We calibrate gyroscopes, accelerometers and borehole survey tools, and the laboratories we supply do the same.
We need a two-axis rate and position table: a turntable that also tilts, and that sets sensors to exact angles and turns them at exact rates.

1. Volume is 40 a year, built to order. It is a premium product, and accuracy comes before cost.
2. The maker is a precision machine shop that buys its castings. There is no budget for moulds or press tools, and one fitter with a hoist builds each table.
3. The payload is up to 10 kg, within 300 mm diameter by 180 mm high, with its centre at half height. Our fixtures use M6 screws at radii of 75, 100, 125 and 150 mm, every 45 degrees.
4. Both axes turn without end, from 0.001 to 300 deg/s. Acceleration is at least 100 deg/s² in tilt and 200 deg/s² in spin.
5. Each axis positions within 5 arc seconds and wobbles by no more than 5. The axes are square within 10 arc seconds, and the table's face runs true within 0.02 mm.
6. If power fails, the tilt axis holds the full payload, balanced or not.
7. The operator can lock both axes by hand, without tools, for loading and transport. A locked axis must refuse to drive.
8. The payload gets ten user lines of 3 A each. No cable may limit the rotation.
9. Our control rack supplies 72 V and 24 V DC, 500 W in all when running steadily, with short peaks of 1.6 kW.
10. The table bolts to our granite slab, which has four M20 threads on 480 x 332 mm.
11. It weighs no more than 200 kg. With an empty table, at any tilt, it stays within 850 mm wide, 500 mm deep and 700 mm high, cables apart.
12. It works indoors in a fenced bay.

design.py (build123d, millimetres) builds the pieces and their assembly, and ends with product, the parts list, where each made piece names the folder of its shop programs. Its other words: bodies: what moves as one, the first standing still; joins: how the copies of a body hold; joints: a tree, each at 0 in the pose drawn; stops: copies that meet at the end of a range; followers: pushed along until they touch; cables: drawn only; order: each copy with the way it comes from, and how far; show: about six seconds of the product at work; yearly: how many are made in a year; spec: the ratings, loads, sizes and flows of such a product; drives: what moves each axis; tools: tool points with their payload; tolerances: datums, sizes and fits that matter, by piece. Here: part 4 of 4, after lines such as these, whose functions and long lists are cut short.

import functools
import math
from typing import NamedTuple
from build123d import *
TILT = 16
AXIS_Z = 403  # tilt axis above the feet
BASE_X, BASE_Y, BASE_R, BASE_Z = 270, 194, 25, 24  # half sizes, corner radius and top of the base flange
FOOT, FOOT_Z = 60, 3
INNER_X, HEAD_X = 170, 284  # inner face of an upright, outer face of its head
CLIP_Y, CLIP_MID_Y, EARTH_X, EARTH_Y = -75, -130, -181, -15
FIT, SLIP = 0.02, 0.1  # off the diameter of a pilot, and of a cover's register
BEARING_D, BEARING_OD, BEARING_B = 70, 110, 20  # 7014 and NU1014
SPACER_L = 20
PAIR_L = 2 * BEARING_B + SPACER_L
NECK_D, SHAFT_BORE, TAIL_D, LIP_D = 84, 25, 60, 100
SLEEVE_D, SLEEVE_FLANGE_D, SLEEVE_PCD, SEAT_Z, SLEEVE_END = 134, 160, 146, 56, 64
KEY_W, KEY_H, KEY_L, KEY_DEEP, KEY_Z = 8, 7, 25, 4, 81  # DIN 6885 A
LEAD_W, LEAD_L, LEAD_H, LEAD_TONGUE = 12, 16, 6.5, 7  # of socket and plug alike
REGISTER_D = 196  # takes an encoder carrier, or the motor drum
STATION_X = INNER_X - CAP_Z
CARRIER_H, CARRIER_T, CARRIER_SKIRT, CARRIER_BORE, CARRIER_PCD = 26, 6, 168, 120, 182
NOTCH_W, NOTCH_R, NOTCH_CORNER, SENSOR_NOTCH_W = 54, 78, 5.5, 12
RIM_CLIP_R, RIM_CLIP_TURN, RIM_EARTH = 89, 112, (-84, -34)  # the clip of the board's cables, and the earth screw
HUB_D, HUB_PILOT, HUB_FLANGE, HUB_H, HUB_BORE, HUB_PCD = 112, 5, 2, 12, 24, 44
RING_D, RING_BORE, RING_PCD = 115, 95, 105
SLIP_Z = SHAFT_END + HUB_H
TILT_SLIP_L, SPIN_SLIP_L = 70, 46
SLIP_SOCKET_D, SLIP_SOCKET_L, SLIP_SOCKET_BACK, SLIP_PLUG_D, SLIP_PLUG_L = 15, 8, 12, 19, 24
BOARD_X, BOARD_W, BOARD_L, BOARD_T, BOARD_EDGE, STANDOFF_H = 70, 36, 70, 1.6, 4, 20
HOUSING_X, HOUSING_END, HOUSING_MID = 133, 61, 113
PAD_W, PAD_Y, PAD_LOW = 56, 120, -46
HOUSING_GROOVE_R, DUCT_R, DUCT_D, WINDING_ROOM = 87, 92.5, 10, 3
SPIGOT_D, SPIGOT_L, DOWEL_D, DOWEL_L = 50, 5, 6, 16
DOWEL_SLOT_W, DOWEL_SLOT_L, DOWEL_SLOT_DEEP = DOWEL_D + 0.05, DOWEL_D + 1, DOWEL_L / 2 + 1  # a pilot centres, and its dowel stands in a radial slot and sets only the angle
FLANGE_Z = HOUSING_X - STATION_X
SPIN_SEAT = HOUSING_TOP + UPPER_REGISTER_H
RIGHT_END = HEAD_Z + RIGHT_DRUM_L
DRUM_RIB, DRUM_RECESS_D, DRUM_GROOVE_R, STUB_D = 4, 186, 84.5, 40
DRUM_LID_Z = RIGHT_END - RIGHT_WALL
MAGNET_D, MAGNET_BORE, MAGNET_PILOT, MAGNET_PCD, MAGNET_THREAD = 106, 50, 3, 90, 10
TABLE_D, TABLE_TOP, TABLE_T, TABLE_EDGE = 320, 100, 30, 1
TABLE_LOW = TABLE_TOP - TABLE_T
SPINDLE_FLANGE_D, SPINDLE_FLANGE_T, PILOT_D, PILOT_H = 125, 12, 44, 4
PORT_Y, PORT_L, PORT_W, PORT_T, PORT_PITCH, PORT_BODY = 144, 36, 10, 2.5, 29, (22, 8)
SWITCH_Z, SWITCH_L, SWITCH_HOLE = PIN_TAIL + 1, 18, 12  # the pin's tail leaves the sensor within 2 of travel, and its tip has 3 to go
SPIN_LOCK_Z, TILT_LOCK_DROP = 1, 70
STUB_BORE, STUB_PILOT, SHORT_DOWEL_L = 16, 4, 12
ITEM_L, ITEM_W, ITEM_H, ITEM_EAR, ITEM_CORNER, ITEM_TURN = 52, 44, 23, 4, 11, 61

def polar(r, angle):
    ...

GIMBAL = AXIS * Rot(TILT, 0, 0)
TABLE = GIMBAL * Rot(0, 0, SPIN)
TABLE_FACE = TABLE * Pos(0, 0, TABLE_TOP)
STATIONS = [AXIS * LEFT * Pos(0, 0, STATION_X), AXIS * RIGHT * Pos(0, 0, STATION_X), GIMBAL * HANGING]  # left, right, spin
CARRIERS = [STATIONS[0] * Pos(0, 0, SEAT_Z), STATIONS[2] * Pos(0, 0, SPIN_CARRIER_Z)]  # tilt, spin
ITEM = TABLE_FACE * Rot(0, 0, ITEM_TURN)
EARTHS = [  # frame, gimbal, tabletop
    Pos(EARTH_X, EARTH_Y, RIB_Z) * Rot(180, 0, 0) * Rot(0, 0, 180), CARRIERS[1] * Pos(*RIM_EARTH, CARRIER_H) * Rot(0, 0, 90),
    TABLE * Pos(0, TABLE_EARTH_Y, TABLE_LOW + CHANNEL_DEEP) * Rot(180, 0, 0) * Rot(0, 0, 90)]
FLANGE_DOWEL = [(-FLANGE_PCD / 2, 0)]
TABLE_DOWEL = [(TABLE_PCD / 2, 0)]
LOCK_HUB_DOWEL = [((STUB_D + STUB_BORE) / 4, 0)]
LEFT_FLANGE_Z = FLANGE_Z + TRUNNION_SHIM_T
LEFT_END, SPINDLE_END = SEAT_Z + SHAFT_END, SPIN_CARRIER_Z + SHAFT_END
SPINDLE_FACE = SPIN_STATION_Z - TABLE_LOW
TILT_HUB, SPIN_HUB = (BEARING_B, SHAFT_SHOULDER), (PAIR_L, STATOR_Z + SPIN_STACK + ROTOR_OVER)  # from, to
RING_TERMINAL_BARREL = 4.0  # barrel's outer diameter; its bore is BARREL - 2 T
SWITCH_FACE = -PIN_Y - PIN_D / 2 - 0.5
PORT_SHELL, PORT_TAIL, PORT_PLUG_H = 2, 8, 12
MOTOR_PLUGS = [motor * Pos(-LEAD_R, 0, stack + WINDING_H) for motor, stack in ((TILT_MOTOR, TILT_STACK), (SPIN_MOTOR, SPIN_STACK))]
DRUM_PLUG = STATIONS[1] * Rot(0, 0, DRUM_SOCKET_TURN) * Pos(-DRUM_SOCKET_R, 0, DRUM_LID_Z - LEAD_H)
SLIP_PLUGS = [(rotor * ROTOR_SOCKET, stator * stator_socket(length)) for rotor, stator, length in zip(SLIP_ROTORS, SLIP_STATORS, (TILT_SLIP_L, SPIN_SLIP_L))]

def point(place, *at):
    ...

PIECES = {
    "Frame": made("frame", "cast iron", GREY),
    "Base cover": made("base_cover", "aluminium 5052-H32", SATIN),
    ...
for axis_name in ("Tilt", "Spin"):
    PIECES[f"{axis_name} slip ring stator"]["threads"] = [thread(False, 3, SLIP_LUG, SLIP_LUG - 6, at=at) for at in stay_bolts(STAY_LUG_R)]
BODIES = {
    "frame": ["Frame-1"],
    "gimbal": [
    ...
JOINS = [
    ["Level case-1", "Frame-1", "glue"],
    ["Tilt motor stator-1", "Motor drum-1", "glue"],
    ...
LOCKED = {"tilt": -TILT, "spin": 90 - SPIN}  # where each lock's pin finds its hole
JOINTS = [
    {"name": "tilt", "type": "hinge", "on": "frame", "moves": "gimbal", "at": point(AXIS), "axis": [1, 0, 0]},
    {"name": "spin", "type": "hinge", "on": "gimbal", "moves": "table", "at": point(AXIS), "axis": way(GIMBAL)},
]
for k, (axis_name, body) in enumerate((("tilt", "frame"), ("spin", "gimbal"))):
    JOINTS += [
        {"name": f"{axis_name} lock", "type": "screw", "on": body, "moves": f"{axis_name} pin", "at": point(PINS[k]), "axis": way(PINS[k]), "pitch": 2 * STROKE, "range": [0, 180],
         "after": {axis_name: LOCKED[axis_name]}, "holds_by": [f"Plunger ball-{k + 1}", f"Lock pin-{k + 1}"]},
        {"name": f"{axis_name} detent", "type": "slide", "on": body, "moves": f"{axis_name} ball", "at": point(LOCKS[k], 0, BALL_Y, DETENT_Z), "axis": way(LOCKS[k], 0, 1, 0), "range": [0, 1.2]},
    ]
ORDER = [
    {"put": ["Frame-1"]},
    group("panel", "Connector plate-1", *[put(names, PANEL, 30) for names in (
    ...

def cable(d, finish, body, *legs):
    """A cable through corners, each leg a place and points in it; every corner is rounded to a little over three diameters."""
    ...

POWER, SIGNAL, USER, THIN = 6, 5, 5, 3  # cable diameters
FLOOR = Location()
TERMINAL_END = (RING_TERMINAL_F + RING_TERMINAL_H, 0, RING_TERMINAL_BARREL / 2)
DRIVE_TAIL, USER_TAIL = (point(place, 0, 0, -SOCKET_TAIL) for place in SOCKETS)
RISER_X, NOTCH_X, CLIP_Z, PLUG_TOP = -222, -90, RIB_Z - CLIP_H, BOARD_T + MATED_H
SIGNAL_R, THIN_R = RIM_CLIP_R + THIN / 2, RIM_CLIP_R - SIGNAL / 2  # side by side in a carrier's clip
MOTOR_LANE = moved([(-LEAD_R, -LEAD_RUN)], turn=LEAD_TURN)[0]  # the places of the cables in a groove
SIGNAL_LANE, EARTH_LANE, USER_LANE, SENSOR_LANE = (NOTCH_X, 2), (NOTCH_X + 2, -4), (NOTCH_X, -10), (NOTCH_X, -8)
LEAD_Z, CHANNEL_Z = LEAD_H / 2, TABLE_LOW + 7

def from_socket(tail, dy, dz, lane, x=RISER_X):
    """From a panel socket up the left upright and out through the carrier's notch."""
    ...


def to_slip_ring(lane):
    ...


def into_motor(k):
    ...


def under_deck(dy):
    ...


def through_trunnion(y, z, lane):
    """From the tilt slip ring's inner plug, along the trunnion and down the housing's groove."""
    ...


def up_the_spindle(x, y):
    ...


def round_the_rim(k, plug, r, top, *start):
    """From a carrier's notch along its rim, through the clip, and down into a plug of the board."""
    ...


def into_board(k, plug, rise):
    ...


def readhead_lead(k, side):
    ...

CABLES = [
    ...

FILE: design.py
    cable(POWER, "orange rubber", "frame",  # tilt motor
          (FLOOR, (DRIVE_TAIL[0], DRIVE_TAIL[1], DRIVE_TAIL[2] - 7), (-232, DRIVE_TAIL[1], DRIVE_TAIL[2] - 7), (-222, CLIP_Y + 1.5, CLIP_Z)), under_deck(1.5),
          (FLOOR, (-RISER_X, CLIP_Y + 1.5, CLIP_Z), (-RISER_X, -MOTOR_LANE[1], 240)), (STATIONS[1], (*MOTOR_LANE, -RISER_X - STATION_X)), into_motor(0)),
    cable(THIN, "orange rubber", "frame",  # the brake's pair, from the motor's plug round the magnet
          (MOTOR_PLUGS[0], (LEAD_W / 2, -LEAD_L / 2, LEAD_Z), (LEAD_W / 2 + 11, -LEAD_L / 2, LEAD_Z)),
          (STATIONS[1], *[(*polar(61, a), DRUM_LID_Z - 6) for a in range(125, -100, -30)]), (DRUM_PLUG, (3, -LEAD_L - 8, LEAD_Z), (3, -LEAD_L, LEAD_Z))),
    cable(THIN, "black rubber", "frame",  # the brake's own lead
          (STATIONS[1], *[(*polar(r, 180), DRUM_LID_Z - LEAD_Z) for r in (MAGNET_D / 2, MAGNET_D / 2 + 16)]), (DRUM_PLUG, (3, LEAD_L + 14, LEAD_Z), (3, LEAD_L, LEAD_Z))),
    cable(THIN, "black rubber", "frame",  # the tilt lock sensor's own lead
          (STATIONS[1], *[(SWITCH_Z - TILT_LOCK_DROP, 0, RIGHT_END + SWITCH_FACE - SWITCH_L - z) for z in (0, 11.5)]), (DRUM_PLUG, (-3, LEAD_L + 12, LEAD_Z), (-3, LEAD_L, LEAD_Z))),
    cable(THIN, "#b8c020 rubber", "frame",  # earth
          (FLOOR, (DRIVE_TAIL[0], DRIVE_TAIL[1] + 8, DRIVE_TAIL[2] - 3), (-240, DRIVE_TAIL[1] + 8, DRIVE_TAIL[2] - 3)), (EARTHS[0], (45, *TERMINAL_END[1:]), TERMINAL_END)),
    cable(POWER, "orange rubber", "frame", from_socket(DRIVE_TAIL, 0, 0, 0), to_slip_ring(0)),  # spin motor and the gimbal's earth
    cable(SIGNAL, "grey rubber", "frame", from_socket(DRIVE_TAIL, -7, 3, -7), to_slip_ring(-7)),  # spin feedback
    cable(USER, "blue rubber", "frame", from_socket(USER_TAIL, 0, 0, 7), to_slip_ring(7)),  # user lines
    cable(SIGNAL, "grey rubber", "frame", from_socket(DRIVE_TAIL, -2, 8, 14, RISER_X - 8),  # tilt feedback
          *round_the_rim(0, "J3", SIGNAL_R, 84, (NOTCH_X, 14, 44), (*polar(SIGNAL_R + 1, 151), 40))),
    cable(THIN, "black rubber", "frame",  # tilt lock sensor, from the drum's plug
          (DRUM_PLUG, *[(x, y, LEAD_Z) for x, y in ((-2, -LEAD_L), (-2, -32), (-22, -32), (-24, 0), (-19, 32))]), (STATIONS[1], (*SENSOR_LANE, DRUM_LID_Z - LEAD_Z), (*SENSOR_LANE, 50)),
          (FLOOR, (228, -SENSOR_LANE[1], 250), (212, CLIP_Y - 3, CLIP_Z)), (FLOOR, *under_deck(-3)[:0:-1]), (FLOOR, (-205, CLIP_Y - 3, CLIP_Z), (-205, 21, 220), (-205, 21, AXIS_Z + NOTCH_X)),
          *round_the_rim(0, "J4", THIN_R, 76, (NOTCH_X, 21, 34), (*polar(THIN_R + 1, 151), 33))),
    *[readhead_lead(k, side) for k in (0, 1) for side in (1, -1)],
    cable(POWER, "orange rubber", "gimbal", through_trunnion(-4.5, 0, MOTOR_LANE), into_motor(1)),  # spin motor
    cable(USER, "blue rubber", "gimbal", through_trunnion(4.5, 0, USER_LANE),  # user lines
          (CARRIERS[1], (*USER_LANE, SLIP_Z + SPIN_SLIP_L - SLIP_SOCKET_BACK + 3)), (SLIP_PLUGS[1][1], (-3, 0, SLIP_PLUG_L + 8), (-3, 0, SLIP_PLUG_L))),
    cable(SIGNAL, "grey rubber", "gimbal", through_trunnion(0, 4.5, SIGNAL_LANE),  # spin feedback
          *round_the_rim(1, "J3", SIGNAL_R, 84, (*SIGNAL_LANE, 44), (*polar(SIGNAL_R + 1, 151), 40))),
    cable(THIN, "black rubber", "gimbal",  # spin lock sensor, down its own duct
          (GIMBAL, *[(0, y, SPIN_LOCK_Z + SWITCH_Z) for y in (SWITCH_L - SWITCH_FACE - PAD_Y, -DUCT_R)]),
          (CARRIERS[1], (0, DUCT_R, 4), (0, NOTCH_R + 4, CARRIER_H), (0, NOTCH_R + 4, 76)), into_board(1, "J4", 76 - CARRIER_H - STANDOFF_H - PLUG_TOP)),

    cable(THIN, "#b8c020 rubber", "gimbal", through_trunnion(0, -5, EARTH_LANE),  # the gimbal's earth
          (CARRIERS[1], (*EARTH_LANE, 0), (RIM_EARTH[0], EARTH_LANE[1], CARRIER_H + RING_TERMINAL_BARREL / 2)), (EARTHS[1], TERMINAL_END)),
    cable(THIN, "#b8c020 rubber", "gimbal",  # on from the same terminal to the spin slip ring
          (EARTHS[1], TERMINAL_END, (TERMINAL_END[0] + 12, *TERMINAL_END[1:])), (SLIP_PLUGS[1][1], (3, -3, SLIP_PLUG_L + 35), (3, 0, SLIP_PLUG_L))),
    cable(THIN, "#b8c020 rubber", "table", up_the_spindle(5, -3), (EARTHS[2], (TERMINAL_END[0] + 10.5, -3, TERMINAL_END[2]), TERMINAL_END)),  # the tabletop's earth
    *[cable(THIN, "blue rubber", "table", up_the_spindle(0, side * 4), (TABLE, (0, side * 4, CHANNEL_Z), *ends))  # user lines, to each socket
      for side, ends in ((-1, [(0, -PORT_Y, CHANNEL_Z), (0, -PORT_Y, TABLE_TOP - PORT_T - PORT_TAIL)]), (1, [(0, PORT_Y - PORT_BODY[1] / 2, CHANNEL_Z - 1)]))],
    cable(4, "black rubber", "table",  # the test item's own lead, over the rim to the socket beneath
          (ITEM, (ITEM_L / 2 + 6, 0, ITEM_H / 2 - 2), (55, 0, ITEM_H / 2 - 2)),
          (TABLE, (*polar(105, 65), TABLE_TOP + 4), (*polar(165, 68), TABLE_TOP + 13), (*polar(165, 68), TABLE_LOW - 10), (PORT_BODY[0] / 2 + 0.75, PORT_Y, TABLE_LOW - 10))),
]

# ---- Tolerances
def limits(datums, *features):
    return {"general": "ISO 2768-mK", "datums": [list(at) for at in datums], "features": list(features)}


def fit(d, z, size, position=0.01, ra=0.8):
    return {"at": [0, d / 2, z], "size": size, "position": position, "ra": ra}


def level(at, place):
    return {"at": list(at), "place": place}


def slot_fit(dowel, face):
    """The width of a dowel's slot, taken at its round end."""
    return {"at": [dowel[0][0] + DOWEL_SLOT_L / 2, 0, face + DOWEL_D / 2], "size": [-0.03, 0.03]}


PAIR_SEAT = [0, 0.008]  # so light a grip adds little to a pair's preload
ROLLER_SEAT = [0, 0.021]  # within this it is ground to suit the measured bearing, so that the fit takes up its clearance
PILOT, SLEEVE_FIT = [-0.005, 0.01], [0, 0.014]  # on sizes that are drawn 0.02 under


def shaft_limits(face, pilot, seat, *features):
    return limits(
        [(0, BEARING_D / 2, face), (0, (pilot - FIT) / 2, face - 2)],
        fit(BEARING_D, BEARING_B / 2, seat, ra=0.4), {"at": [0, (pilot - FIT) / 2, face - 2], "size": PILOT}, *features)


def sleeve_limits(depth):
    return limits(
        [(0, SLEEVE_FLANGE_D / 2 - 1.2, SEAT_Z), (0, (SLEEVE_D - FIT) / 2, SEAT_Z / 2)],
        {"at": [0, (SLEEVE_D - FIT) / 2, SEAT_Z / 2], "size": SLEEVE_FIT}, fit(BEARING_OD, BEARING_B / 2, "H5", ra=0.4), level((0, BEARING_OD / 2 - 2, depth), 0.02))


HUB_FIT = fit(BEARING_D - FIT, KEY_Z, PILOT)
TOLERANCES = {
    "Left trunnion": shaft_limits(LEFT_FLANGE_Z, SPIGOT_D, PAIR_SEAT, fit(TAIL_D - FIT, LEFT_END - 2, PILOT), slot_fit(FLANGE_DOWEL, LEFT_FLANGE_Z)),
    "Right trunnion": shaft_limits(FLANGE_Z, SPIGOT_D, ROLLER_SEAT, HUB_FIT, slot_fit(FLANGE_DOWEL, FLANGE_Z)),
    "Lock hub": limits([(0, STUB_D / 2 - 2, 0), (0, (STUB_BORE - FIT) / 2, -2)], slot_fit(LOCK_HUB_DOWEL, 0)),
    "Spindle": shaft_limits(SPINDLE_FACE, PILOT_D, PAIR_SEAT, HUB_FIT, fit(TAIL_D - FIT, SPINDLE_END - 2, PILOT)),
    "Bearing sleeve": sleeve_limits(PAIR_L),
    "Roller sleeve": sleeve_limits(BEARING_B),
    **{name: limits([(0, r, 0)], level((0, r, SPACER_L), 0.005)) for name, r in (("Inner spacer", NECK_D / 2 - 3), ("Outer spacer", LIP_D / 2))},
    **{name: limits([(0, NECK_D / 2 - 3, nose)], {"at": [0, BEARING_D / 2, KEY_Z], "size": "H6"}) for name, (nose, _) in (("Tilt rotor hub", TILT_HUB), ("Spin rotor hub", SPIN_HUB))},
    "Encoder hub": limits([(0, TAIL_D / 2 - 2, 0), (0, TAIL_D / 2, -2)], {"at": [0, TAIL_D / 2, -2], "size": "H6"}, fit(RING_BORE - FIT, HUB_H - 3, PILOT)),
    "Tabletop": limits(
        [(BEARING_D / 2, 0, TABLE_LOW), (PILOT_D / 2, 0, TABLE_LOW + 2)],
        level((TABLE_D / 4, 0, TABLE_TOP), 0.005), {"at": [PILOT_D / 2, 0, TABLE_LOW + 2], "size": "H7"}, slot_fit(TABLE_DOWEL, TABLE_LOW)),
    "Tilt housing": limits(  # the two shims take out what these limits leave
        [(-HOUSING_X, 0, SPIGOT_D / 2 + 5), (3 - HOUSING_X, 0, SPIGOT_D / 2)],
        *[{"at": [side * (HOUSING_X - 3), 0, SPIGOT_D / 2], "size": "H6", "position": 0.05} for side in (-1, 1)], level((HOUSING_X, 0, SPIGOT_D / 2 + 5), 0.025),
        fit(SLEEVE_D, SPIN_SEAT - 10, "H7", 0.05), level((0, SLEEVE_FLANGE_D / 2 + 5, SPIN_SEAT), 0.025)),
    "Frame": limits(  # the left sleeve's seat aims the ball bearings, so both bores are held square to it
        [(-STATION_X - SEAT_Z, 0, AXIS_Z + SLEEVE_FLANGE_D / 2 - 2), (-STATION_X - 20, 0, AXIS_Z + SLEEVE_D / 2), (BASE_X - 8, BASE_Y - FOOT + 8, 0)],
        *[{"at": [side * (STATION_X + 20), 0, AXIS_Z + SLEEVE_D / 2], "size": "H6", "position": 0.025, "ra": 0.8} for side in (-1, 1)],
        *[{"at": [side * (HEAD_X - 5), 0, AXIS_Z + REGISTER_D / 2], "size": "H9", "ra": 1.6} for side in (-1, 1)]),
}

product = {
    "name": "Two-axis rate and position table",
    "yearly": 40,
    "pieces": PIECES,
    "bodies": BODIES,
    "joins": JOINS,
    "joints": JOINTS,
    "stops": [{"joint": f"{axis_name} lock", "at": at, "between": [f"Lock handle-{k + 1}", f"Lock guide-{k + 1}"]} for k, axis_name in enumerate(LOCKED) for at in (0, 180)],
    "followers": [{"joint": f"{axis_name} detent", "between": [f"Plunger ball-{k + 1}", f"Lock pin-{k + 1}"], "toward": -1} for k, axis_name in enumerate(LOCKED)],
    "drives": [
        {"joint": "tilt", "by": ["Tilt motor stator-1", "Tilt motor rotor-1"], "rated": 25, "peak": 75, "speed": 300, "brake": True},
        {"joint": "spin", "by": ["Spin motor stator-1", "Spin motor rotor-1"], "rated": 10, "peak": 30, "speed": 300, "brake": False},
    ],
    "tools": [{"on": "Tabletop-1", "at": point(TABLE_FACE), "payload_kg": 10}],
    "tolerances": TOLERANCES,
    "cables": CABLES,
    "order": ORDER,
    "show": [
        {"move": {"tilt": 90 - TILT, "spin": 90}, "seconds": 1.2},
        {"move": {"spin": 360}, "seconds": 1.2, "steady": True},
        {"move": {"tilt": 360 - TILT, "spin": 720 + LOCKED["spin"]}, "seconds": 2.6},
        {"move": {"tilt lock": 180, "spin lock": 180}, "seconds": 0.8},
        {"move": {"tilt lock": 0, "spin lock": 0}, "seconds": 0.6},
    ],
    "spec": {"grams": 200000, "volts": 72, "watts": 500},
}
